We need a small double-acting air cylinder whose tool can't turn, for builders of fixtures and handling units. They buy through our dealers and don't want to add a separate guide for every gripper. Stroke is 90 mm, and we expect 1,500 a year. It has to push 9.5 kg straight up, using no more than half its thrust at 6 bar. Speed is 500 mm/s with up to 1 kg and 170 mm/s with the full load, and it must absorb 0.15 J at each end. With the tool right out it must stand a 100 N push from the side, or run with 20 N. A twist of 0.2 N m may turn the tool by 2 degrees at most.

Keep it within 40 x 40 mm, 155 mm long when retracted, and 500 g. Air is 1.5 to 10 bar, proof 15 bar, at -20 to +80 °C, through M5 ports on one side. It must bolt on with M5 screws on the 22 mm square of ISO 21287: all four at the back, reaching 10 to 15 mm in, and at least two at the front. M4 screws right through the body must work too. Tools need two M4 threads and two 4 H7 dowel holes on a 17 mm circle. Dealers stock magnetic switches for a T-slot 6 mm at the mouth, 7.2 mm inside and 6 mm deep; they trip at about 3 mT and should fit on three sides.

Works cost should stay under €60, and other strokes should follow without starting again. We have CNC lathes and mills, saws, grinding, honing, sheet metal work, welding and an assembly bench. Outside we can get castings, forgings, extrusions, mouldings, springs, plating, anodising and the usual catalogue parts.

**Design reasoning**

**What the load asks of the bore**

The load weighs 9.5 x 9.81 = 93 N, so the thrust at 6 bar must reach 186 N. A 20 mm bore has 314 mm² and gives 188 N. A 16 mm bore gives 121 N, too little. A 25 mm bore has force to spare, but two opposite switch slots 6 mm deep, each with 2 mm of wall behind it, make the body 25 + 16 = 41 mm wide. The limit is 40 mm. With 20 mm the same sum gives 36 mm, so the section is 36 x 36 mm.

The rod takes a quarter of the area, so the pull at 6 bar is 141 N.

**Stopping the tool from turning**

A pair of full-size guides beside the cylinder would carry more side load. Even 10 mm shafts in 19 mm ball bushes add 38 mm to the width. A flattened piston rod fits, but needs a special seal and bush, and its small radius turns a little play into a large angle.

I use two 5 mm guide rods inside the section, 35 mm apart on a diagonal and fixed to a yoke plate. A twist of 0.2 N m puts 0.2/0.035 = 5.7 N on each. As a cantilever of about 104 mm at full stroke, a rod bends 0.37 mm, or 1.2 degrees at 17.5 mm radius. A 4 mm rod would give about 3 degrees.

The guide rods are 112 mm long. At full stroke they still pass through the whole bush, and retracted they stay clear of the rear mounting screws.

**Side load on a short bearing base**

The piston rod runs in a 6 mm long bush in the front cap, and the piston on a 4 mm guide ring at its very back. At full stroke their centres are 13.3 mm apart, and the tool face is 110.5 mm beyond the bush. Ignoring help from the guide rods, 100 N at the tool puts 100 x 110.5/13.3 = 831 N on the ring and 931 N on the bush. That is 10 MPa on the ring and 16 MPa on the bush. A PTFE-lined bush takes over 100 MPa at rest; the acetal ring's limit at 80 °C isn't shown and must come from its maker.

The rod sees 11.05 N m at the bush, where its tail thread makes it hollow. A 10 mm rod carries this at 121 MPa. An 8 mm rod with the same M5 thread would see about 260 MPa, above the 190 MPa yield I allow for stainless steel 303.

At a friction of 0.1, 100 N drags with 176 N, more than the pull, so it is a standing load only. With 20 N the drag is 35 N, as much as the whole pull at 1.5 bar. Another 14.5 mm of bearing base would roughly halve these forces but use up the whole length limit, so I keep the short body, provided the buyer accepts more than 1.5 bar for running with 20 N.

**One outline, cut to length**

Barrel, caps and yoke share one outline: a rounded square with three switch slots and a plain port side. The barrel is a hollow extrusion in 6063-T6, bored and honed. Caps and yoke are slices of a solid profile in 6061-T6. Milling slots and deep passages from bar would cost more on every piece, and the oblong guide passages cannot be drilled through 103.5 mm. A new stroke needs only a longer barrel and longer rods.

**Cap screws that are also the mounting**

Guide rods take one diagonal of the front cap, so cap screws and mounting must share the other. Long tie rods would block the through holes. Four hollow steel screws, M7 x 0.75, hold the caps instead. Each has an M5 thread inside for mounting and a 4.2 mm bore that passes an M4 screw. Two more M5 threads in the rear cap complete the back pattern.

At 15 bar the pressure out to the O-ring groove pushes a cap off with 1.5 x 401 = 602 N. Two screws at 4 N m clamp with about 5,700 N.

**Stopping in 1.35 mm**

Moving parts weigh about 0.13 kg. Full load at 170 mm/s brings 0.5 x 9.63 x 0.17² = 0.139 J, and 1 kg at 500 mm/s brings 0.141 J. Air cushions with 10 mm spears at both ends would make the cylinder 160 mm long. I use moulded polyurethane bumpers 3 mm thick, sunk into the caps' hollow spigots.

The barrel is 103.5 mm long. Stroke, spigots and piston rim take 90 + 2.5 + 8.3 mm, leaving 1.35 mm at each end before the piston or its guide ring meets a spigot. I estimate 0.7 mm of squeeze and 1,250 N on the bumper, still to be tested. Air ways between its four pads let pressure reach the piston when it restarts.

**A short piston that carries everything**

The guide ring sits round the magnet's pocket, and the seal groove round the rod's socket, so the full-diameter rim is only 8.3 mm long. A turned holder closes the pocket and keeps the ring on. One M5 x 16 screw clamps holder, piston and rod. It runs through the ring magnet, so it is non-magnetic stainless steel; plain steel would draw field away from the switches. The magnet is N42SH grade for the 80 °C limit.

**Air, seals and bought parts**

Each M5 port leads through a 2 mm drilling and a 1.5 mm riser. At 500 mm/s the riser sees 157 cm³/s through 1.77 mm², or 89 m/s, well below the speed of sound. Seals, O-rings, bushes, guide ring, magnet and plain screws are catalogue items. The cylinder has no cables. Hoses and exhaust throttles attach at the ports, or behind check valves where a load can drop, and switches slide into the slots.

**Building and opening it**

Bushes, seals and bumpers go into the caps first. With the magnet glued into the piston, piston, holder and rod are clamped together on the bench. The rear cap is screwed to the barrel, the piston goes in from the front, and the front cap follows over the rod. The guide rods enter last, already snug on the yoke. An 8 mm spanner on the rod's flats, in the 4.5 mm gap under the yoke, holds it while the centre screw is tightened; then the guide screws get their torque.

For new seals, the yoke comes off first, because the 7 mm key for the cap screws does not pass its 7.5 mm holes.

**Check against the brief**

- Stroke 90 mm: met.
- 9.5 kg at half thrust: met pushing for the load itself, 93 N of 188 N; the moving parts' own 1.3 N brings it to just over half. Lifting on the return stroke has only 141 N.
- 500 and 170 mm/s: the energy stays below 0.15 J; speed to be tested.
- 0.15 J at each end: to be tested.
- Side load, 100 N standing and 20 N moving: met by calculation for the piston rod and its bush at full stroke and 6 bar; the ring's limit is open, the guide rods' share and wear to be tested. At 1.5 bar the 20 N is missed on the return stroke: it needs a longer bearing base, or the buyer's consent to a higher pressure, not yet sought. A level cylinder carries only 2 kg, centred at the tool face.
- Twist: met, about 1.3 degrees with 0.03 mm of play.
- Size: met, 36 x 36 x 140.5 mm.
- Mass: met on an estimate of 430 g.
- 1.5 to 10 bar, and -20 to +80 °C: starting at 1.5 bar and both temperatures to be tested.
- 15 bar proof: met in the barrel's strength. Hoop stress beside a cap screw's hole, where 1.86 mm of wall is left, is 1.5 x 10/1.86 = 8.1 MPa, against a yield of 170 MPa. The piston seal is rated for only 12 bar, so 15 bar across it stays open: it needs the maker's word that the seal stands a short proof, or a seal rated for that, then the test.
- Ports, mounting and tool holes: threads and holes met, with four M5 threads behind and two in front; the room for mounting in front is open. Whatever is bolted on in front, screw heads included, must fit the 4.5 mm gap under the yoke, less the bumper's squeeze. That leaves 3.8 mm, too little for the 5 mm head of an M5 cap screw; unless the buyer agrees to thin plates with countersunk screws, the gap must grow.
- Switches on three sides: slots met. The field is estimated at 4.8 mT when hot, to be tested.
- Other strokes: met by cutting barrel and rods to length; side load and twist must be worked out again for longer ones.
- €60: not costed; quotes for 1,500 a year must settle it before release. The shared outline, catalogue parts and double-duty screws serve it.

Three hazards remain open. Nothing holds the load when both chambers are vented, so a load pushed up can drop on a hand just as a hanging one can. The instructions, not yet written, must call for a pilot-operated check valve with a manual release, screwed straight into each port (with only one, trapped air would drive the tool on after a stop), and for propping the load and emptying both chambers before work on the cylinder. Before release, a pair must be tested with 9.5 kg raised and hanging, stopped in mid-stroke. The guide bushes have no wipers, so swarf must be kept away. The gap under the yoke closes on retraction and must be guarded by the machine; the same instructions must say so. Check valves and guard are the builder's to fit, like the hoses, since they depend on the load and on the machine around it. Whether the buyer accepts this, and bushes without wipers, is still to be asked.

design.py (build123d, millimetres) builds the pieces and their assembly, and ends with product, the parts list, where each made piece names the folder of its shop programs. Its other words: bodies: what moves as one, the first standing still; joins: how the copies of a body hold; joints: a tree, each at 0 in the pose drawn; stops: copies that meet at the end of a range; order: each copy with the way it comes from, and how far; show: about six seconds of the product at work; stands: false if it is held, hung or bolted down; mounted: what a wall, door or bench holds; carries: the load of its use; yearly: how many are made in a year; spec: the ratings, loads, sizes and flows of such a product; drives: what moves each axis; tools: tool points with their payload.

FILE: design.py
"""Guided compact air cylinder, double acting, bore 20, stroke 90, drawn retracted."""
import math

from build123d import *


# Main sizes
BORE = 20
STROKE = 90
SIDE = 36
CORNER_R = 5
BODY_L = 38 + STROKE
CAP_T = 12.25
BARREL_L = BODY_L - 2 * CAP_T
YOKE_GAP = 4.5
YOKE_T = 8
EDGE = 0.3  # chamfer of lead-ins
BREAK = 0.2  # chamfer of outlines, hole mouths and thin lands
PLAY = 0.03  # comes off each shaft that runs or is piloted
TAN_LEAD = math.tan(math.radians(30))  # slope of the lead-ins that seals and bushes pass
DRILL_POINT = 140

# ISO metric threads: major diameter, pitch, tap drill, clearance hole
M3, M4, M5, M7_FINE = (3, 0.5, 2.5, 3.2), (4, 0.7, 3.3, 4.5), (5, 0.8, 4.2, 5.5), (7, 0.75, 6.25, 7.4)

# T-slots for cylinder switches, on three sides
SLOT_MOUTH = 6
SLOT_W = 7.2
SLOT_DEPTH = 6
SLOT_LIP = 1.8
SLOT_R = 0.5

# Mounting pattern of compact cylinders of 20 bore (UNITOP, ISO 21287): M5 on a 22 square; ISO 4762 M4 screws pass through the two pairs of cap screws
MOUNT_PITCH = 22
MOUNT_CBORE_D, MOUNT_CBORE_DEPTH = 7.5, 4.5
MOUNT_REACH = 15  # all four rear threads start at the counterbore's floor and take one screw, which reaches 10 to 15 into the face
CENTRING_D, CENTRING_DEPTH = 6, 4  # in the rear face
FALLING = [(-MOUNT_PITCH / 2, MOUNT_PITCH / 2), (MOUNT_PITCH / 2, -MOUNT_PITCH / 2)]  # the cap screws' diagonal
RISING = [(-x, y) for x, y in FALLING]  # the guide rods' diagonal

# Hollow cap screws, M7 x 0.75: they hold the caps and carry the mounting thread
SCREW_HEAD_D = 10
SCREW_HEAD_H = 6
SCREW_MOUTH = 0.5
SCREW_L = 21
SCREW_PLAIN_L, SCREW_TIP_D = 10, 6  # the shank is plain round the mounting thread
SCREW_KEY, SCREW_KEY_DEPTH = 7.1, 3.8  # corners for a 7 mm key, broached into the counterbore
SCREW_SEAT_D, SCREW_SEAT_DEPTH = 10.5, 6.2
SCREW_SUNK = SCREW_SEAT_DEPTH - SCREW_HEAD_H
SCREW_CBORE_DEPTH = MOUNT_CBORE_DEPTH - SCREW_SUNK
SCREW_TAP_DEPTH = MOUNT_REACH + 1.5 * M5[1] - SCREW_SUNK
SCREW_CHANNEL_D = 5  # as extruded; both ends are drilled to place
BARREL_CBORE_DEPTH, BARREL_TAP_DEPTH, BARREL_DRILL_DEPTH = 5, 16.5, 19

# Guides
GUIDE_D = 5
GUIDE_SPAN = 35
GUIDE_L = 112
GUIDE_TAP_DEPTH, GUIDE_DRILL_DEPTH = 9, 11
GUIDE_LEAD, GUIDE_BREAK = 0.6, 0.1  # at the free end and at the end that bears on the yoke
GUIDE_KEY, GUIDE_KEY_DEPTH = 2.55, 2.5  # socket in the free end: a 2.5 mm key holds the rod against its screw
GUIDE_PILOT_D, GUIDE_PILOT_DEPTH = 2.6, 3  # pilot and chip room of the broach
GUIDE_PASSAGE_W = 6.2  # an oblong that clears the guide rod and, at the rear, the tip of a mounting screw
GUIDE_BUSH_D, GUIDE_BUSH_L = 7, 10  # ISO 3547 wrapped bush in an H7 seat, shut in by the barrel
GUIDE_BUSH_SUNK = 0.2  # pressed this far below the joint face
GUIDE_REAM_DEPTH, GUIDE_SEAT_DEPTH = 10.5, 11  # takes the longest bush
REAMER_STEP = 0.2  # the drilled end of a blind reamed seat
GUIDE_THROAT_D = 5.5  # in the cap's outer face
GUIDE_SOCKET_D, GUIDE_SOCKET_DEPTH = 5.05, 2.5  # under the yoke; the play lets each rod line up with its bush
GUIDE_AT = [(s * GUIDE_SPAN / 2 * math.cos(math.radians(45)), s * GUIDE_SPAN / 2 * math.sin(math.radians(45))) for s in (-1, 1)]
PASSAGE_OFFSET = GUIDE_SPAN / 2 - math.hypot(*RISING[0])
PASSAGE_R = (GUIDE_SPAN - PASSAGE_OFFSET) / 2

# Yoke
YOKE_RECESS_D, YOKE_RECESS_DEPTH = 11, 5
GUIDE_CBORE_D, GUIDE_CBORE_DEPTH = 6, 3.5
TOOL_CIRCLE = 17
DOWEL_D = 4  # H7, for ISO 2338 pins
TOOL_OFFSET = TOOL_CIRCLE / 2 * math.cos(math.radians(45))
TOOL_THREAD_AT = [(-TOOL_OFFSET, -TOOL_OFFSET), (TOOL_OFFSET, TOOL_OFFSET)]
DOWEL_AT = [(-x, y) for x, y in TOOL_THREAD_AT]

# O-rings: all have one cord, squeezed by a quarter
ORING_CORD, GLAND_DEPTH, GLAND_W = 1, 0.75, 1.3
CAP_ORING_BORE, PISTON_ORING_BORE = 20.5, 8
CAP_GLAND_D, CAP_GLAND_BORE = 22.6, 20.1  # in the joint face; the ring seals on the barrel's end

# Piston rod
ROD_D = 10
ROD_FLATS, ROD_FLATS_L = 8, 4.2  # for an 8 mm spanner
ROD_NOSE_D, ROD_NOSE_L = 9.4, 4  # keeps the edges of the flats under the lips of the rod seal
ROD_TAP_DEPTH, ROD_DRILL_DEPTH = 10, 13
TAIL_TAP_DEPTH, TAIL_DRILL_DEPTH = 11, 14  # for the piston screw
TAIL_D = ROD_D - 2 * GLAND_DEPTH  # carries the piston's O-ring

# Piston, magnet holder and what they carry
PISTON_D = 19.5
LAND, FRONT_LAND = 0.8, 1
HUB_D, HUB_L = 17, 1  # the piston's hub and the holder's flange land on the bumpers and enter the spigots
SEAL_GROOVE_D, SEAL_GROOVE_W = 14, 2.5
PISTON_SEAL_W, PISTON_SEAL_SQUEEZE = 2.2, 0.2
RING_SEAT_D, RING_W, RING_GAP, RING_PLAY = 16, 4, 1, 0.1  # split guide ring, at the very back for the longest bearing base
ROD_SOCKET_DEPTH, ROD_SOCKET_LEAD = 3.7, 0.8
MAGNET_D, MAGNET_HOLE, MAGNET_T = 13, 9, 2
MAGNET_PLAY = 0.2
FLANGE_T = 1.2  # the holder's flange also keeps the guide ring on
PLUG_L = 1.1  # centres the holder in the magnet's pocket
POCKET_D, BOSS_D, BOSS_L = MAGNET_D + MAGNET_PLAY, MAGNET_HOLE - MAGNET_PLAY, MAGNET_T + MAGNET_PLAY
POCKET_DEPTH = PLUG_L + BOSS_L - RING_PLAY
HOLDER_L = FLANGE_T + PLUG_L + BOSS_L
RIM_L = RING_W + LAND + SEAL_GROOVE_W + FRONT_LAND
PISTON_L = RIM_L + HUB_L

# Inner side of both caps, measured from the joint face
FRONT_BORE_LEAD, REAR_BORE_LEAD = 0.6, 0.3  # in the barrel; the piston goes in from the front
SPIGOT_D, FRONT_SPIGOT_L, REAR_SPIGOT_L = 19.95, 1.4, 1.1
BUMPER_SEAT_D = 17.6  # leaves the pads room to bulge
UNDERCUT_D, UNDERCUT_W = 18.3, 0.8  # at the seat's floor
BUMPER_D, BUMPER_HOLE, BUMPER_T = 16.6, 10.6, 3
BEAD_D, BEAD_T = 18.2, 0.7  # snaps into the undercut
PIP_D, PIP_L, PIP_R = 1.8, 1.2, 7.6  # one under each pad, too thick for the riser: however the bumper seats, an air way lies over the riser
PIP_HOLE_D, PIP_HOLE_DEPTH = 2, 1.5
BUMPER_WAY_W, BUMPER_WEB_D, BUMPER_WEB_T = 2.5, 12.8, 1.5  # four air ways between the pads
PADS = 4
PIP_AT = [(PIP_R * math.cos(math.tau * (k + 0.5) / PADS), PIP_R * math.sin(math.tau * (k + 0.5) / PADS)) for k in range(PADS)]
BUMPER_TRAVEL = (BARREL_L - STROKE - RIM_L - FRONT_SPIGOT_L - REAR_SPIGOT_L) / 2  # what each bumper can give beyond the stroke
FRONT_FLOOR = BUMPER_T - BUMPER_TRAVEL - FRONT_SPIGOT_L + HUB_L
REAR_FLOOR = BUMPER_T - BUMPER_TRAVEL - REAR_SPIGOT_L + RING_PLAY + FLANGE_T
HEAD_POCKET_D, HEAD_POCKET_FLOOR = 10, 5.8  # in the rear cap, for the piston screw

# Air ports for M5 fittings, and their drillings
PORT_FROM_END = 8
PORT_Z = CAP_T - PORT_FROM_END
PORT_TAP_DEPTH, PORT_DRILL_DEPTH = 6, 7.5
FEED_D, FEED_DEPTH = 2, 10.8
RISER_D, RISER_R = 1.5, 7.3

# Rod seal and rod bush in the front cap
WIPER_D, WIPER_L = 12.2, 0.8
ROD_SEAL_D, ROD_SEAL_GROOVE_W = 14, 3.2
ROD_SEAL_L, LIP_SQUEEZE = 3.8, 0.2
THROAT_D = 10.4
ROD_BUSH_D, ROD_BUSH_L = 12, 6  # ISO 3547 wrapped bush in an H7 seat, pressed flush with the bumper's floor
ROD_BUSH_LEAD = 0.3
ROD_BUSH_TOP = CAP_T - WIPER_L - ROD_SEAL_GROOVE_W - LAND

# Bought fasteners and bushes; a head is its diameter, height, key and the socket's depth
CENTRE_SCREW_HEAD, GUIDE_SCREW_HEAD = (8.5, 3.5, 3, 2.7), (5.5, 3, 2.5, 1.7)  # DIN 7984 M5, ISO 4762 M3
PISTON_SCREW_HEAD = (8.5, 5, 4, 2.75)  # ISO 4762 M5
CENTRE_SCREW_L, GUIDE_SCREW_L, PISTON_SCREW_L = 10, 10, 16
HEAD_R = 0.5  # the rounded rim of each head
BUSH_LEAD, BUSH_JOINT = 0.6, 0.15

# Heights in the assembly
FRONT_JOINT_Z = CAP_T + BARREL_L
YOKE_Z = BODY_L + YOKE_GAP
TOOL_Z = YOKE_Z + YOKE_T
HOLDER_Z = CAP_T - REAR_FLOOR + BUMPER_T
PISTON_Z = HOLDER_Z + FLANGE_T + RING_PLAY
ROD_Z = PISTON_Z + PISTON_L - ROD_SOCKET_DEPTH
ROD_L = YOKE_Z - ROD_Z

ON_BASE = (Align.CENTER, Align.CENTER, Align.MIN)
HANGING = (Align.CENTER, Align.CENTER, Align.MAX)


def point_length(d):
    """Length of a drill's point."""
    return d / 2 / math.tan(math.radians(DRILL_POINT / 2))


def section():
    """The outline of barrel, caps and yoke: a rounded square with three switch slots and a plain port side."""
    under_lip = SLOT_LIP + (SLOT_W - SLOT_MOUTH) / 2
    flank = [(1, SLOT_MOUTH / 2), (-SLOT_LIP, SLOT_MOUTH / 2), (-under_lip, SLOT_W / 2), (-SLOT_DEPTH, SLOT_W / 2)]
    with BuildSketch() as outline:
        Rectangle(SIDE, SIDE)
        with PolarLocations(SIDE / 2, 3, start_angle=0, angular_range=270):
            Polygon(*flank, *[(x, -y) for x, y in reversed(flank)], align=None, mode=Mode.SUBTRACT)
        fillet(outline.vertices().filter_by(lambda v: min(abs(v.X), abs(v.Y)) < SLOT_W), SLOT_R)
        fillet(outline.vertices().filter_by(lambda v: min(abs(v.X), abs(v.Y)) > SLOT_W), CORNER_R)
    return outline.sketch


def half_section(points):
    """The sketch of a round piece from its (radius, height) corners."""
    with BuildSketch(Plane.XZ) as half:
        with BuildLine():
            Polyline(*points, close=True)
        make_face()
    return half.sketch


def stepped_hole(*steps, mouth=BREAK, pointed=False):
    """What a hole of (diameter, depth) steps takes out below z = 0, with a chamfered mouth and, if pointed, the drill's cone."""
    points, top = [(0, 0)], 0
    if mouth:
        points, top = [(0, 0), (steps[0][0] / 2 + mouth, 0)], mouth
    for d, depth in steps:
        points += [(d / 2, -top), (d / 2, -depth)]
        top = depth
    points.append((0, -top - (point_length(steps[-1][0]) if pointed else 0)))
    with BuildPart() as hole:
        revolve(half_section(points), Axis.Z)
    return hole.part


def profile_slice(length):
    """A length of the profile with both outlines chamfered."""
    with BuildPart() as piece:
        extrude(section(), length)
        ends = piece.edges().group_by(Axis.Z)
        chamfer(ends[0] + ends[-1], BREAK)
    return piece.part


def make_barrel():
    with BuildPart() as barrel:
        add(profile_slice(BARREL_L))
        with Locations((0, 0, BARREL_L)):
            Hole(BORE / 2)
            with Locations(*FALLING):
                Hole(SCREW_CHANNEL_D / 2)
        with BuildSketch():
            with PolarLocations(PASSAGE_R, 2, start_angle=45):
                SlotCenterToCenter(PASSAGE_OFFSET, GUIDE_PASSAGE_W)
        extrude(amount=BARREL_L, mode=Mode.SUBTRACT)
        for end, screws, lead in ((Plane.XY.offset(BARREL_L), FALLING, FRONT_BORE_LEAD), (Plane.XY.rotated((0, 180, 0)), RISING, REAR_BORE_LEAD)):
            with Locations(end):
                Cone(BORE / 2, BORE / 2 + lead * TAN_LEAD, lead, align=HANGING, mode=Mode.SUBTRACT)
                with Locations(*screws):
                    add(stepped_hole((M7_FINE[3], BARREL_CBORE_DEPTH), (M7_FINE[0], BARREL_TAP_DEPTH), (M7_FINE[2], BARREL_DRILL_DEPTH), mouth=BREAK / 2), mode=Mode.SUBTRACT)
    return barrel.part


def cap(screws, spigot, floor):
    """What both caps share. The joint face lies on z = 0, the spigot points down and the port toward -y."""
    with BuildPart() as blank:
        add(profile_slice(CAP_T))
        # spigot, and the O-ring's groove round it
        Cylinder(SPIGOT_D / 2, spigot, align=HANGING)
        chamfer(blank.edges().sort_by(Axis.Z)[0], BREAK)
        with BuildSketch():
            Circle(CAP_GLAND_D / 2)
            Circle(CAP_GLAND_BORE / 2, mode=Mode.SUBTRACT)
        extrude(amount=GLAND_DEPTH, mode=Mode.SUBTRACT)
        # the bumper's seat
        with Locations(Location((0, 0, -spigot), (180, 0, 0))):
            add(stepped_hole((BUMPER_SEAT_D, spigot + floor), mouth=EDGE), mode=Mode.SUBTRACT)
        with Locations((0, 0, floor)):
            Cylinder(UNDERCUT_D / 2, UNDERCUT_W, align=HANGING, mode=Mode.SUBTRACT)
        with Locations(*[Location((x, y, floor), (180, 0, 0)) for x, y in PIP_AT]):
            add(stepped_hole((PIP_HOLE_D, PIP_HOLE_DEPTH), mouth=0, pointed=True), mode=Mode.SUBTRACT)
        # port, feed drilling and the riser into the chamber
        with Locations(Plane.XZ.offset(SIDE / 2)):
            with Locations((0, PORT_Z)):
                add(stepped_hole((M5[0], PORT_TAP_DEPTH), (M5[2], PORT_DRILL_DEPTH), pointed=True), mode=Mode.SUBTRACT)
                add(stepped_hole((FEED_D, FEED_DEPTH), mouth=0, pointed=True), mode=Mode.SUBTRACT)
        with Locations(Location((0, -RISER_R, 0), (180, 0, 0))):
            add(stepped_hole((RISER_D, PORT_Z), mouth=0, pointed=True), mode=Mode.SUBTRACT)
        # seats of the cap screws
        with Locations(*[(x, y, CAP_T) for x, y in screws]):
            add(stepped_hole((SCREW_SEAT_D, SCREW_SEAT_DEPTH), (M7_FINE[3], CAP_T)), mode=Mode.SUBTRACT)
    return blank.part


def make_front_cap():
    with BuildPart() as front:
        add(cap(FALLING, FRONT_SPIGOT_L, FRONT_FLOOR))
        with Locations((0, 0, CAP_T)):
            add(stepped_hole((WIPER_D, WIPER_L), (ROD_SEAL_D, WIPER_L + ROD_SEAL_GROOVE_W), (THROAT_D, CAP_T - ROD_BUSH_TOP), (ROD_BUSH_D, CAP_T)), mode=Mode.SUBTRACT)
            with Locations(*GUIDE_AT):
                add(stepped_hole((GUIDE_THROAT_D, CAP_T)), mode=Mode.SUBTRACT)
        with Locations(*[Location((x, y, 0), (180, 0, 0)) for x, y in GUIDE_AT]):
            add(stepped_hole((GUIDE_BUSH_D, GUIDE_REAM_DEPTH), (GUIDE_BUSH_D - REAMER_STEP, GUIDE_SEAT_DEPTH), mouth=EDGE), mode=Mode.SUBTRACT)
        with Locations((0, 0, FRONT_FLOOR)):
            Cone(ROD_BUSH_D / 2 + ROD_BUSH_LEAD * TAN_LEAD, ROD_BUSH_D / 2, ROD_BUSH_LEAD, align=ON_BASE, mode=Mode.SUBTRACT)
    return front.part


def make_rear_cap():
    """It is fitted upside down, so its diagonals are changed over."""
    with BuildPart() as rear:
        add(cap(RISING, REAR_SPIGOT_L, REAR_FLOOR))
        Cylinder(HEAD_POCKET_D / 2, HEAD_POCKET_FLOOR, align=ON_BASE, mode=Mode.SUBTRACT)
        with Locations((0, 0, CAP_T)):
            add(stepped_hole((CENTRING_D, CENTRING_DEPTH)), mode=Mode.SUBTRACT)
            with Locations(*FALLING):  # mounting threads; a screw's tip runs on into the barrel's oblong passage
                add(stepped_hole((MOUNT_CBORE_D, MOUNT_CBORE_DEPTH), (M5[0], CAP_T)), mode=Mode.SUBTRACT)
    return rear.part


def make_yoke():
    with BuildPart() as yoke:
        add(profile_slice(YOKE_T))
        with Locations((0, 0, YOKE_T)):
            add(stepped_hole((YOKE_RECESS_D, YOKE_RECESS_DEPTH), (M5[3], YOKE_T)), mode=Mode.SUBTRACT)
            with Locations(*GUIDE_AT):
                add(stepped_hole((GUIDE_CBORE_D, GUIDE_CBORE_DEPTH), (M3[3], YOKE_T), mouth=EDGE), mode=Mode.SUBTRACT)
            for places, d in ((FALLING, MOUNT_CBORE_D), (TOOL_THREAD_AT, M4[0]), (DOWEL_AT, DOWEL_D)):
                with Locations(*places):
                    add(stepped_hole((d, YOKE_T), mouth=EDGE), mode=Mode.SUBTRACT)
        with Locations(*[Location((x, y, 0), (180, 0, 0)) for x, y in GUIDE_AT]):
            add(stepped_hole((GUIDE_SOCKET_D, GUIDE_SOCKET_DEPTH), mouth=EDGE), mode=Mode.SUBTRACT)
    return yoke.part


def make_cap_screw():
    """The face under the head lies on z = 0."""
    head, shank, tip = SCREW_HEAD_D / 2, M7_FINE[0] / 2, SCREW_TIP_D / 2
    with BuildPart() as screw:
        revolve(half_section([(0, SCREW_HEAD_H), (head - BREAK / 2, SCREW_HEAD_H), (head, SCREW_HEAD_H - BREAK / 2), (head, 0), (shank, 0),
                              (shank, shank - tip - SCREW_L), (tip, -SCREW_L), (0, -SCREW_L)]), Axis.Z)
        with Locations((0, 0, SCREW_HEAD_H)):
            add(stepped_hole((MOUNT_CBORE_D, SCREW_CBORE_DEPTH), (M5[0], SCREW_TAP_DEPTH), (M5[2], SCREW_HEAD_H + SCREW_L), mouth=SCREW_MOUTH), mode=Mode.SUBTRACT)
        with BuildSketch(Plane.XY.offset(SCREW_HEAD_H)):
            RegularPolygon(SCREW_KEY / 2, 6, major_radius=False)
        extrude(amount=-SCREW_KEY_DEPTH, mode=Mode.SUBTRACT)
    return screw.part


def make_piston_rod():
    """The end that bears on the piston lies on z = 0."""
    r, tail, nose = (ROD_D - PLAY) / 2, TAIL_D / 2, ROD_NOSE_D / 2
    with BuildPart() as rod:
        revolve(half_section([(0, ROD_L), (nose - BREAK, ROD_L), (nose, ROD_L - BREAK), (nose, ROD_L - ROD_NOSE_L), (r, ROD_L - ROD_NOSE_L - (r - nose) / TAN_LEAD),
                              (r, GLAND_W + BREAK / 2), (r - BREAK / 2, GLAND_W), (tail, GLAND_W), (tail, BREAK), (tail - BREAK, 0), (0, 0)]), Axis.Z)
        with Locations((0, 0, ROD_L)):
            add(stepped_hole((M5[0], ROD_TAP_DEPTH), (M5[2], ROD_DRILL_DEPTH), pointed=True), mode=Mode.SUBTRACT)
        with Locations(Location((0, 0, 0), (180, 0, 0))):
            add(stepped_hole((M5[0], TAIL_TAP_DEPTH), (M5[2], TAIL_DRILL_DEPTH), pointed=True), mode=Mode.SUBTRACT)
        with BuildSketch(Plane.XY.offset(ROD_L)):
            with GridLocations(0, ROD_FLATS + ROD_D, 1, 2):
                Rectangle(ROD_D, ROD_D)
        extrude(amount=-ROD_FLATS_L, mode=Mode.SUBTRACT)
    return rod.part


def make_guide_rod():
    with BuildPart() as rod:
        Cylinder((GUIDE_D - PLAY) / 2, GUIDE_L, align=ON_BASE)
        chamfer(rod.edges().filter_by(GeomType.CIRCLE).sort_by(Axis.Z)[0], GUIDE_LEAD)
        chamfer(rod.edges().filter_by(GeomType.CIRCLE).sort_by(Axis.Z)[-1], GUIDE_BREAK)
        with Locations((0, 0, GUIDE_L)):
            add(stepped_hole((M3[0], GUIDE_TAP_DEPTH), (M3[2], GUIDE_DRILL_DEPTH), mouth=GUIDE_BREAK, pointed=True), mode=Mode.SUBTRACT)
        with Locations(Location((0, 0, 0), (180, 0, 0))):
            add(stepped_hole((GUIDE_PILOT_D, GUIDE_PILOT_DEPTH), pointed=True), mode=Mode.SUBTRACT)
        with BuildSketch():
            RegularPolygon(GUIDE_KEY / 2, 6, major_radius=False)
        extrude(amount=GUIDE_KEY_DEPTH, mode=Mode.SUBTRACT)
    return rod.part


def make_piston():
    """The rear end lies on z = 0. The guide ring's seat is round the magnet's pocket, the seal's groove round the rod's socket."""
    r, seat, groove, hub = PISTON_D / 2, RING_SEAT_D / 2, SEAL_GROOVE_D / 2, HUB_D / 2
    with BuildPart() as piston:
        revolve(half_section([(0, 0), (seat - BREAK, 0), (seat, BREAK), (seat, RING_W), (r, RING_W), (r, RING_W + LAND), (groove, RING_W + LAND),
                              (groove, RIM_L - FRONT_LAND), (r, RIM_L - FRONT_LAND), (r, RIM_L - BREAK), (r - BREAK, RIM_L), (hub, RIM_L), (hub, PISTON_L - BREAK),
                              (hub - BREAK, PISTON_L), (0, PISTON_L)]), Axis.Z)
        with Locations((0, 0, PISTON_L)):
            add(stepped_hole((ROD_D, ROD_SOCKET_DEPTH), (M5[3], PISTON_L), mouth=0), mode=Mode.SUBTRACT)
            Cone(ROD_D / 2, ROD_D / 2 + ROD_SOCKET_LEAD * TAN_LEAD, ROD_SOCKET_LEAD, align=HANGING, mode=Mode.SUBTRACT)
        with Locations(Location((0, 0, 0), (180, 0, 0))):
            add(stepped_hole((POCKET_D, POCKET_DEPTH)), mode=Mode.SUBTRACT)
    return piston.part


def make_magnet_holder():
    """The piston's rear half: its boss passes through the magnet and bears on the piston, and its back lands on the bumper."""
    flange, plug, boss, step = HUB_D / 2, (POCKET_D - PLAY) / 2, BOSS_D / 2, FLANGE_T + PLUG_L
    with BuildPart() as holder:
        revolve(half_section([(0, 0), (flange - BREAK, 0), (flange, BREAK), (flange, FLANGE_T), (plug, FLANGE_T), (plug, step - BREAK), (plug - BREAK, step), (boss, step),
                              (boss, HOLDER_L - BREAK), (boss - BREAK, HOLDER_L), (0, HOLDER_L)]), Axis.Z)
        with Locations((0, 0, HOLDER_L)):
            Hole(M5[3] / 2)
    return holder.part


def make_bumper():
    """Four pads of 98 Shore A on a thinner web, so that air passes while the piston lies on them."""
    with BuildPart() as bumper:
        Cylinder(BEAD_D / 2, BEAD_T, align=ON_BASE)
        chamfer(bumper.edges().sort_by(Axis.Z)[0], EDGE)
        Cylinder(BUMPER_D / 2, BUMPER_T, align=ON_BASE)
        with PolarLocations(BUMPER_D / 2, PADS, start_angle=180 / PADS):
            Box(BUMPER_D / 2, BUMPER_WAY_W, BUMPER_T, align=ON_BASE, mode=Mode.SUBTRACT)
        Cylinder(BUMPER_WEB_D / 2, BUMPER_WEB_T, align=ON_BASE)
        Cylinder(BUMPER_HOLE / 2, BUMPER_T, align=ON_BASE, mode=Mode.SUBTRACT)
        with PolarLocations(PIP_R, PADS):
            Cylinder(PIP_D / 2, PIP_L, align=HANGING)
        chamfer(bumper.edges().group_by(Axis.Z)[0], EDGE)
    return bumper.part


# Bought parts

def make_rod_seal():
    """U-cup with a wiper lip; the cap's face lies on z = 0. The lips are drawn free."""
    rod, groove, mouth = ROD_D / 2, ROD_SEAL_D / 2, WIPER_D / 2
    middle, root, lip = (rod + groove) / 2, -0.6 * ROD_SEAL_L, -0.9 * ROD_SEAL_L
    with BuildPart() as seal:
        revolve(half_section([(rod - LIP_SQUEEZE / 2, 0), (rod + 0.4, 0), (mouth, -0.4), (mouth, -WIPER_L), (groove, -WIPER_L), (groove, root), (groove + LIP_SQUEEZE, lip),
                              (groove - 0.3, -ROD_SEAL_L), (middle + 0.15, root), (middle - 0.15, root), (rod + 0.3, -ROD_SEAL_L), (rod - LIP_SQUEEZE, lip),
                              (rod + 0.1, root), (rod + 0.1, -WIPER_L)]), Axis.Z)
    return seal.part


def make_piston_seal():
    """Double-acting seal with a waisted section, drawn free."""
    height = (BORE - SEAL_GROOVE_D) / 2 + 2 * PISTON_SEAL_SQUEEZE
    with BuildPart() as seal:
        with BuildSketch(Plane.XZ):
            with Locations(((BORE + SEAL_GROOVE_D) / 4, 0)):
                SlotOverall(height, PISTON_SEAL_W)
                with GridLocations(0, PISTON_SEAL_W + 0.4, 1, 2):
                    Circle(0.5, mode=Mode.SUBTRACT)
        revolve(axis=Axis.Z)
    return seal.part


def make_guide_ring():
    with BuildPart() as ring:
        Cylinder((BORE - 2 * PLAY) / 2, RING_W, align=ON_BASE)
        Cylinder(RING_SEAT_D / 2, RING_W, align=ON_BASE, mode=Mode.SUBTRACT)
        with Locations((0, -BORE / 2)):
            Box(RING_GAP, BORE / 2, RING_W, align=ON_BASE, mode=Mode.SUBTRACT)
    return ring.part


def make_magnet():
    with BuildPart() as magnet:
        Cylinder(MAGNET_D / 2, MAGNET_T, align=ON_BASE)
        Cylinder(MAGNET_HOLE / 2, MAGNET_T, align=ON_BASE, mode=Mode.SUBTRACT)
        fillet(magnet.edges().filter_by(GeomType.CIRCLE), EDGE)
    return magnet.part


def o_ring(bore, cord):
    with BuildPart() as ring:
        Torus((bore + cord) / 2, cord / 2)
    return ring.part


def make_cap_o_ring():
    return o_ring(CAP_ORING_BORE, ORING_CORD)


def make_piston_o_ring():
    return o_ring(PISTON_ORING_BORE, ORING_CORD)


def wrapped_bush(bore, outside, length):
    """Drawn as fitted, with a 20 degree lead-in at both ends: it is sold oversize and takes its size from the seat."""
    inner, outer, back = bore / 2, outside / 2, BUSH_LEAD * math.tan(math.radians(20))
    with BuildPart() as bush:
        revolve(half_section([(inner + BREAK, 0), (outer - back, 0), (outer, BUSH_LEAD), (outer, length - BUSH_LEAD), (outer - back, length),
                              (inner + BREAK, length), (inner, length - BREAK), (inner, BREAK)]), Axis.Z)
        with Locations((0, outer)):  # the butt joint, which lets air pass
            Box(BUSH_JOINT, outside, length, align=ON_BASE, mode=Mode.SUBTRACT)
    return bush.part


def make_rod_bush():
    return wrapped_bush(ROD_D, ROD_BUSH_D, ROD_BUSH_L)


def make_guide_bush():
    return wrapped_bush(GUIDE_D, GUIDE_BUSH_D, GUIDE_BUSH_L)


def socket_screw(d, length, head_d, head_h, key, key_depth):
    with BuildPart() as screw:
        Cylinder(head_d / 2, head_h, align=ON_BASE)
        fillet(screw.edges().sort_by(Axis.Z)[-1], HEAD_R)
        Cylinder(d / 2, length, align=HANGING)
        chamfer(screw.edges().sort_by(Axis.Z)[0], 0.12 * d)
        with BuildSketch(Plane.XY.offset(head_h)):
            RegularPolygon(key / 2, 6, major_radius=False)
        extrude(amount=-key_depth, mode=Mode.SUBTRACT)
        with Locations((0, 0, head_h)):  # the socket's countersunk mouth
            Cone(0.45 * key, 0.6 * key, 0.15 * key, align=HANGING, mode=Mode.SUBTRACT)
    return screw.part


def make_centre_screw():
    return socket_screw(M5[0], CENTRE_SCREW_L, *CENTRE_SCREW_HEAD)


def make_guide_screw():
    return socket_screw(M3[0], GUIDE_SCREW_L, *GUIDE_SCREW_HEAD)


def make_piston_screw():
    return socket_screw(M5[0], PISTON_SCREW_L, *PISTON_SCREW_HEAD)


if __name__ == "__main__":
    cap_screw, cap_o_ring, bumper = make_cap_screw(), make_cap_o_ring(), make_bumper()
    guide_rod, guide_bush, guide_screw = make_guide_rod(), make_guide_bush(), make_guide_screw()
    rear, front = Location((0, 0, CAP_T), (0, 180, 0)), Location((0, 0, FRONT_JOINT_Z))
    assembly = Compound(children=[
        Location((0, 0, CAP_T)) * make_barrel(),  # Barrel-1
        rear * make_rear_cap(),  # Rear cap-1
        front * make_front_cap(),  # Front cap-1
        *[Location((x, y, SCREW_SEAT_DEPTH), (0, 180, 0)) * cap_screw for x, y in FALLING],  # Cap screw
        *[Location((x, y, BODY_L - SCREW_SEAT_DEPTH)) * cap_screw for x, y in FALLING],  # Cap screw
        rear * Location((0, 0, GLAND_DEPTH / 2)) * cap_o_ring,  # Cap O-ring-1
        front * Location((0, 0, GLAND_DEPTH / 2)) * cap_o_ring,  # Cap O-ring-2
        rear * Location((0, 0, REAR_FLOOR), (180, 0, 180 / PADS)) * bumper,  # Bumper-1
        front * Location((0, 0, FRONT_FLOOR), (180, 0, 180 / PADS)) * bumper,  # Bumper-2
        Location((0, 0, FRONT_JOINT_Z + FRONT_FLOOR)) * make_rod_bush(),  # Rod bush-1
        Location((0, 0, BODY_L)) * make_rod_seal(),  # Rod seal-1
        *[Location((x, y, FRONT_JOINT_Z + GUIDE_BUSH_SUNK)) * guide_bush for x, y in GUIDE_AT],  # Guide bush
        Location((0, 0, ROD_Z)) * make_piston_rod(),  # Piston rod-1
        Location((0, 0, PISTON_Z)) * make_piston(),  # Piston-1
        Location((0, 0, ROD_Z + GLAND_W / 2)) * make_piston_o_ring(),  # Piston O-ring-1
        Location((0, 0, PISTON_Z + RING_W + LAND + SEAL_GROOVE_W / 2)) * make_piston_seal(),  # Piston seal-1
        Location((0, 0, PISTON_Z)) * make_guide_ring(),  # Guide ring-1
        Location((0, 0, PISTON_Z + POCKET_DEPTH - MAGNET_T)) * make_magnet(),  # Magnet-1
        Location((0, 0, HOLDER_Z)) * make_magnet_holder(),  # Magnet holder-1
        Location((0, 0, HOLDER_Z), (180, 0, 0)) * make_piston_screw(),  # Piston screw-1
        Location((0, 0, YOKE_Z)) * make_yoke(),  # Yoke-1
        *[Location((x, y, YOKE_Z + GUIDE_SOCKET_DEPTH - GUIDE_L)) * guide_rod for x, y in GUIDE_AT],  # Guide rod
        *[Location((x, y, TOOL_Z - GUIDE_CBORE_DEPTH), (0, 0, 30)) * guide_screw for x, y in GUIDE_AT],  # Guide screw
        Location((0, 0, TOOL_Z - YOKE_RECESS_DEPTH), (0, 0, 30)) * make_centre_screw(),  # Centre screw-1
    ])

WORKING_BAR, HIGHEST_BAR, PROOF_BAR = 6, 10, 15
PISTON_AREA = math.pi / 4 * BORE ** 2
THRUST, PEAK_THRUST = round(PISTON_AREA * WORKING_BAR / 10), round(PISTON_AREA * HIGHEST_BAR / 10)  # before seal friction
PAYLOAD_KG, TOP_SPEED = 9.5, 500
IMPACT_J, LOADED_SPEED = 0.15, 170  # permitted at each end; the exhaust throttles are set to the top speed up to 1 kg, and to this with the full payload
KNOCK = 1250  # on a bumper, when that energy arrives at 10 bar with the payload's weight behind it; the pads give 0.7, half of their travel
SIDE_PUSH, RUNNING_SIDE_LOAD = 100, 20  # at the tool face, at any stroke: standing, and moving; a level cylinder carries 2 kg without an outside guide
UP, DOWN = [0, 0, 1], [0, 0, -1]
BUSH = {"material": "mild steel strip with sintered bronze and PTFE lining", "finish": "tin-plated steel"}
SEAL = {"material": "polyurethane rubber, 85 shore a", "finish": "black rubber"}


def thread(male, size, start, end):
    return {"male": male, "d": size[0], "pitch": size[1], "from": list(start), "to": list(end)}


PORT_THREAD = thread(False, M5, (0, -SIDE / 2, PORT_Z), (0, PORT_TAP_DEPTH - SIDE / 2, PORT_Z))

product = {
    "name": "Guided compact pneumatic cylinder, double acting, bore 20, stroke 90",
    "yearly": 1500,
    "pieces": {
        "Barrel": {"folder": "barrel", "material": "aluminium 6063-T6", "finish": "#e8eae6 anodised aluminium",
                   "threads": [thread(False, M7_FINE, (x, y, z + way * BARREL_CBORE_DEPTH), (x, y, z + way * BARREL_TAP_DEPTH))
                               for x, y in FALLING for z, way in ((0, 1), (BARREL_L, -1))]},
        "Front cap": {"folder": "front_cap", "material": "aluminium 6061-T6", "finish": "#c4c4c2 anodised aluminium", "threads": [PORT_THREAD]},
        "Rear cap": {"folder": "rear_cap", "material": "aluminium 6061-T6", "finish": "#c4c4c2 anodised aluminium",
                     "threads": [PORT_THREAD, *[thread(False, M5, (x, y, CAP_T - MOUNT_CBORE_DEPTH), (x, y, 0)) for x, y in FALLING]]},
        "Yoke": {"folder": "yoke", "material": "aluminium 6061-T6", "finish": "#b6b5b9 anodised aluminium",
                 "threads": [thread(False, M4, (x, y, YOKE_T), (x, y, 0)) for x, y in TOOL_THREAD_AT]},
        "Cap screw": {"folder": "cap_screw", "material": "free-cutting steel 11SMnPb30", "finish": "zinc steel",
                      "threads": [thread(True, M7_FINE, (0, 0, -SCREW_PLAIN_L), (0, 0, -SCREW_L)),
                                  thread(False, M5, (0, 0, SCREW_HEAD_H - SCREW_CBORE_DEPTH), (0, 0, SCREW_HEAD_H - SCREW_TAP_DEPTH))]},
        "Piston rod": {"folder": "piston_rod", "material": "stainless steel 303", "finish": "stainless steel",
                       "threads": [thread(False, M5, (0, 0, 0), (0, 0, TAIL_TAP_DEPTH)), thread(False, M5, (0, 0, ROD_L), (0, 0, ROD_L - ROD_TAP_DEPTH))]},
        "Guide rod": {"folder": "guide_rod", "material": "stainless steel 303", "finish": "stainless steel",
                      "threads": [thread(False, M3, (0, 0, GUIDE_L), (0, 0, GUIDE_L - GUIDE_TAP_DEPTH))]},
        "Piston": {"folder": "piston", "material": "aluminium 6061-T6", "finish": "aluminium"},
        "Magnet holder": {"folder": "magnet_holder", "material": "aluminium 6061-T6", "finish": "aluminium"},
        "Bumper": {"folder": "bumper", "material": "TPU", "finish": "#d8b860 plastic"},
        "Rod seal": {"bought": "pneumatic rod seal with wiper 10 x 14 x 3.8, polyurethane u-cup, 16 bar", **SEAL, "grams": 0.3},
        "Piston seal": {"bought": "pneumatic piston seal 20 x 14 x 2.2, double acting, polyurethane, 12 bar", **SEAL, "grams": 0.4},
        "Guide ring": {"bought": "piston guide ring 20 x 16 x 4, split, acetal with PTFE", "material": "acetal (POM)", "finish": "#efe6c8 plastic", "grams": 0.65},
        "Magnet": {"bought": "ring magnet 13 x 9 x 2, magnetised along, neodymium N42SH", "material": "neodymium magnet", "finish": "nickel", "grams": 1.0},
        "Cap O-ring": {"bought": "ORING 20.5x1", "material": "rubber NBR"},
        "Piston O-ring": {"bought": "ORING 8x1", "material": "rubber NBR"},
        "Rod bush": {"bought": "wrapped composite bush 10 x 12 x 6", **BUSH, "grams": 1.6},
        "Guide bush": {"bought": "wrapped composite bush 5 x 7 x 10", **BUSH, "grams": 1.4},
        # The piston screw runs through the ring magnet: it is non-magnetic, so that the field reaches the switches
        "Piston screw": {"bought": "ISO4762 M5x16 A2-70", "material": "stainless steel 304", "finish": "stainless steel"},
        "Guide screw": {"bought": "ISO4762 M3x10", "finish": "zinc steel"},
        "Centre screw": {"bought": "low head socket screw DIN 7984 M5x10, 8.8", "material": "bolt steel 23MnB4", "finish": "zinc steel", "grams": 2.9,
                         "threads": [thread(True, M5, (0, 0, 0), (0, 0, -CENTRE_SCREW_L))]},
    },
    "bodies": {
        "body": ["Barrel-1", "Rear cap-1", "Front cap-1"],
        "slide": ["Piston rod-1", "Piston-1", "Piston O-ring-1", "Piston seal-1", "Guide ring-1", "Magnet-1", "Magnet holder-1", "Piston screw-1",
                  "Yoke-1", "Guide rod-1", "Guide rod-2", "Guide screw-1", "Guide screw-2", "Centre screw-1"],
    },
    "joins": [["Rod bush-1", "Front cap-1", "press"], ["Guide bush-1", "Front cap-1", "press"], ["Guide bush-2", "Front cap-1", "press"],
              ["Bumper-1", "Rear cap-1", "snap"], ["Bumper-2", "Front cap-1", "snap"], ["Magnet-1", "Piston-1", "glue"]],
    # Tightening: cap screws, piston screw, centre screw and the user's M5 mounting screws 4 N m, guide screws 0.9 N m.
    "joints": [{"name": "stroke", "type": "slide", "on": "body", "moves": "slide", "at": [0, 0, BODY_L], "axis": UP, "range": [0, STROKE]}],
    "stops": [{"joint": "stroke", "at": 0, "between": ["Magnet holder-1", "Bumper-1"]},
              {"joint": "stroke", "at": STROKE, "between": ["Piston-1", "Bumper-2"]}],
    # Supply: filtered air, 1.5 to 10 bar, from a 5/2 valve outside. The rear port extends, the front port retracts; a dump valve outside is the stop.
    # The cylinder has no electric part: switches for the piston's magnet are sold apart.
    # The drive pushes with 188 and 314 N; it pulls with 141 and 236 N, as the rod takes a quarter of the area. One rating stands for both ways
    "drives": [{"joint": "stroke", "by": ["Barrel-1", "Piston-1"], "rated": THRUST, "peak": PEAK_THRUST, "speed": TOP_SPEED, "brake": False}],
    "tools": [{"on": "Yoke-1", "at": [0, 0, TOOL_Z], "payload_kg": PAYLOAD_KG}],
    # Bore, rods, bushes, guide ring, seals and O-rings are greased for life with an NLGI 2 lithium grease that suits polyurethane and NBR.
    "order": [
        {"group": "rear end", "steps": [
            {"put": ["Rear cap-1"]},
            {"put": ["Cap O-ring-1"], "from": UP, "travel": 10},
            {"put": ["Bumper-1"], "from": UP, "travel": 10}]},
        {"group": "front end", "steps": [
            {"put": ["Front cap-1"]},
            {"put": ["Rod bush-1"], "from": DOWN, "travel": 20},
            {"put": ["Guide bush-1", "Guide bush-2"], "from": DOWN, "travel": 20},
            {"put": ["Rod seal-1"], "from": UP, "travel": 10},
            {"put": ["Cap O-ring-2"], "from": DOWN, "travel": 10},
            {"put": ["Bumper-2"], "from": DOWN, "travel": 10}]},
        {"group": "rod", "steps": [
            {"put": ["Piston rod-1"]},
            {"put": ["Piston O-ring-1"], "from": DOWN, "travel": 10}]},
        {"group": "piston and rod", "steps": [
            {"put": ["Piston-1"]},
            {"put": ["Piston seal-1"], "from": UP, "travel": 10},
            {"put": ["Guide ring-1"], "from": DOWN, "travel": 20},
            {"put": ["Magnet-1"], "from": DOWN, "travel": 20},
            {"put": ["Magnet holder-1"], "from": DOWN, "travel": 20},
            {"put": ["@rod"], "from": UP, "travel": 15},
            {"put": ["Piston screw-1"], "from": DOWN, "travel": 25}]},
        # The guide screws are run in snug against a key in each rod's free end, and take their torque once the yoke is home and the centre screw is tight;
        # the order has one step for each screw
        {"group": "guide", "steps": [
            {"put": ["Yoke-1"]},
            {"put": ["Guide rod-1", "Guide rod-2"], "from": DOWN, "travel": 15},
            {"put": ["Guide screw-1", "Guide screw-2"], "from": UP, "travel": 20}]},
        {"put": ["Barrel-1"]},
        {"put": ["@rear end"], "from": DOWN, "travel": 15},
        {"put": ["Cap screw-1", "Cap screw-2"], "from": DOWN, "travel": 30},
        {"put": ["@piston and rod"], "from": UP, "travel": 115},
        {"put": ["@front end"], "from": UP, "travel": 30},
        {"put": ["Cap screw-3", "Cap screw-4"], "from": UP, "travel": 35},
        {"put": ["@guide"], "from": UP, "travel": 115},
        {"put": ["Centre screw-1"], "from": UP, "travel": 20},
    ],
    "show": [{"move": {"stroke": STROKE}, "seconds": 1.6}, {"move": {"stroke": STROKE}, "seconds": 0.6}, {"move": {"stroke": 0}, "seconds": 1.6},
             {"move": {"stroke": 0}, "seconds": 0.4}, {"move": {"stroke": STROKE}, "seconds": 0.9}, {"move": {"stroke": 0}, "seconds": 0.9}],
    "carries": [{"on": ["Yoke-1"], "newtons": THRUST}],
    "stands": False,
    "mounted": ["Rear cap-1"],  # bolted to its machine, which also guards the closing gap under the yoke
    "spec": {
        "size": [SIDE, SIDE, TOOL_Z],
        "grams": 430,
        "ratings": {"impact_joules": IMPACT_J, "speed_with_payload": LOADED_SPEED, "side_newtons_moving": RUNNING_SIDE_LOAD},
        "mates": [["Front cap-1", "M5"], ["Rear cap-1", "M5"], ["Rear cap-1", "holes 22"], ["Yoke-1", "M4"], ["Yoke-1", "PCD 17"]],
        "work": [{"drive": "stroke", "by": "fluid", "out": "stroke", "travel": STROKE, "newtons": round(0.7 * THRUST), "rated": THRUST}],
        "loads": [{"in": "Barrel-1", "bar": PROOF_BAR}, {"joint": "stroke", "newtons": KNOCK},
                  {"on": "Yoke-1", "newtons": SIDE_PUSH, "way": [1, 0, 0], "at": [0, 0, TOOL_Z]}],  # a hand's push from the side
        "flows": [
            {"of": "air", "bar": HIGHEST_BAR, "in": [0, 1 - SIDE / 2, PORT_FROM_END], "out": [0, (BUMPER_SEAT_D + BORE) / 4, PISTON_Z - BUMPER_TRAVEL / 2]},
            {"of": "air", "bar": HIGHEST_BAR, "in": [0, 1 - SIDE / 2, BODY_L - PORT_FROM_END], "out": [0, (BORE + ROD_D) / 4, BODY_L / 2]},
        ],
    },
}
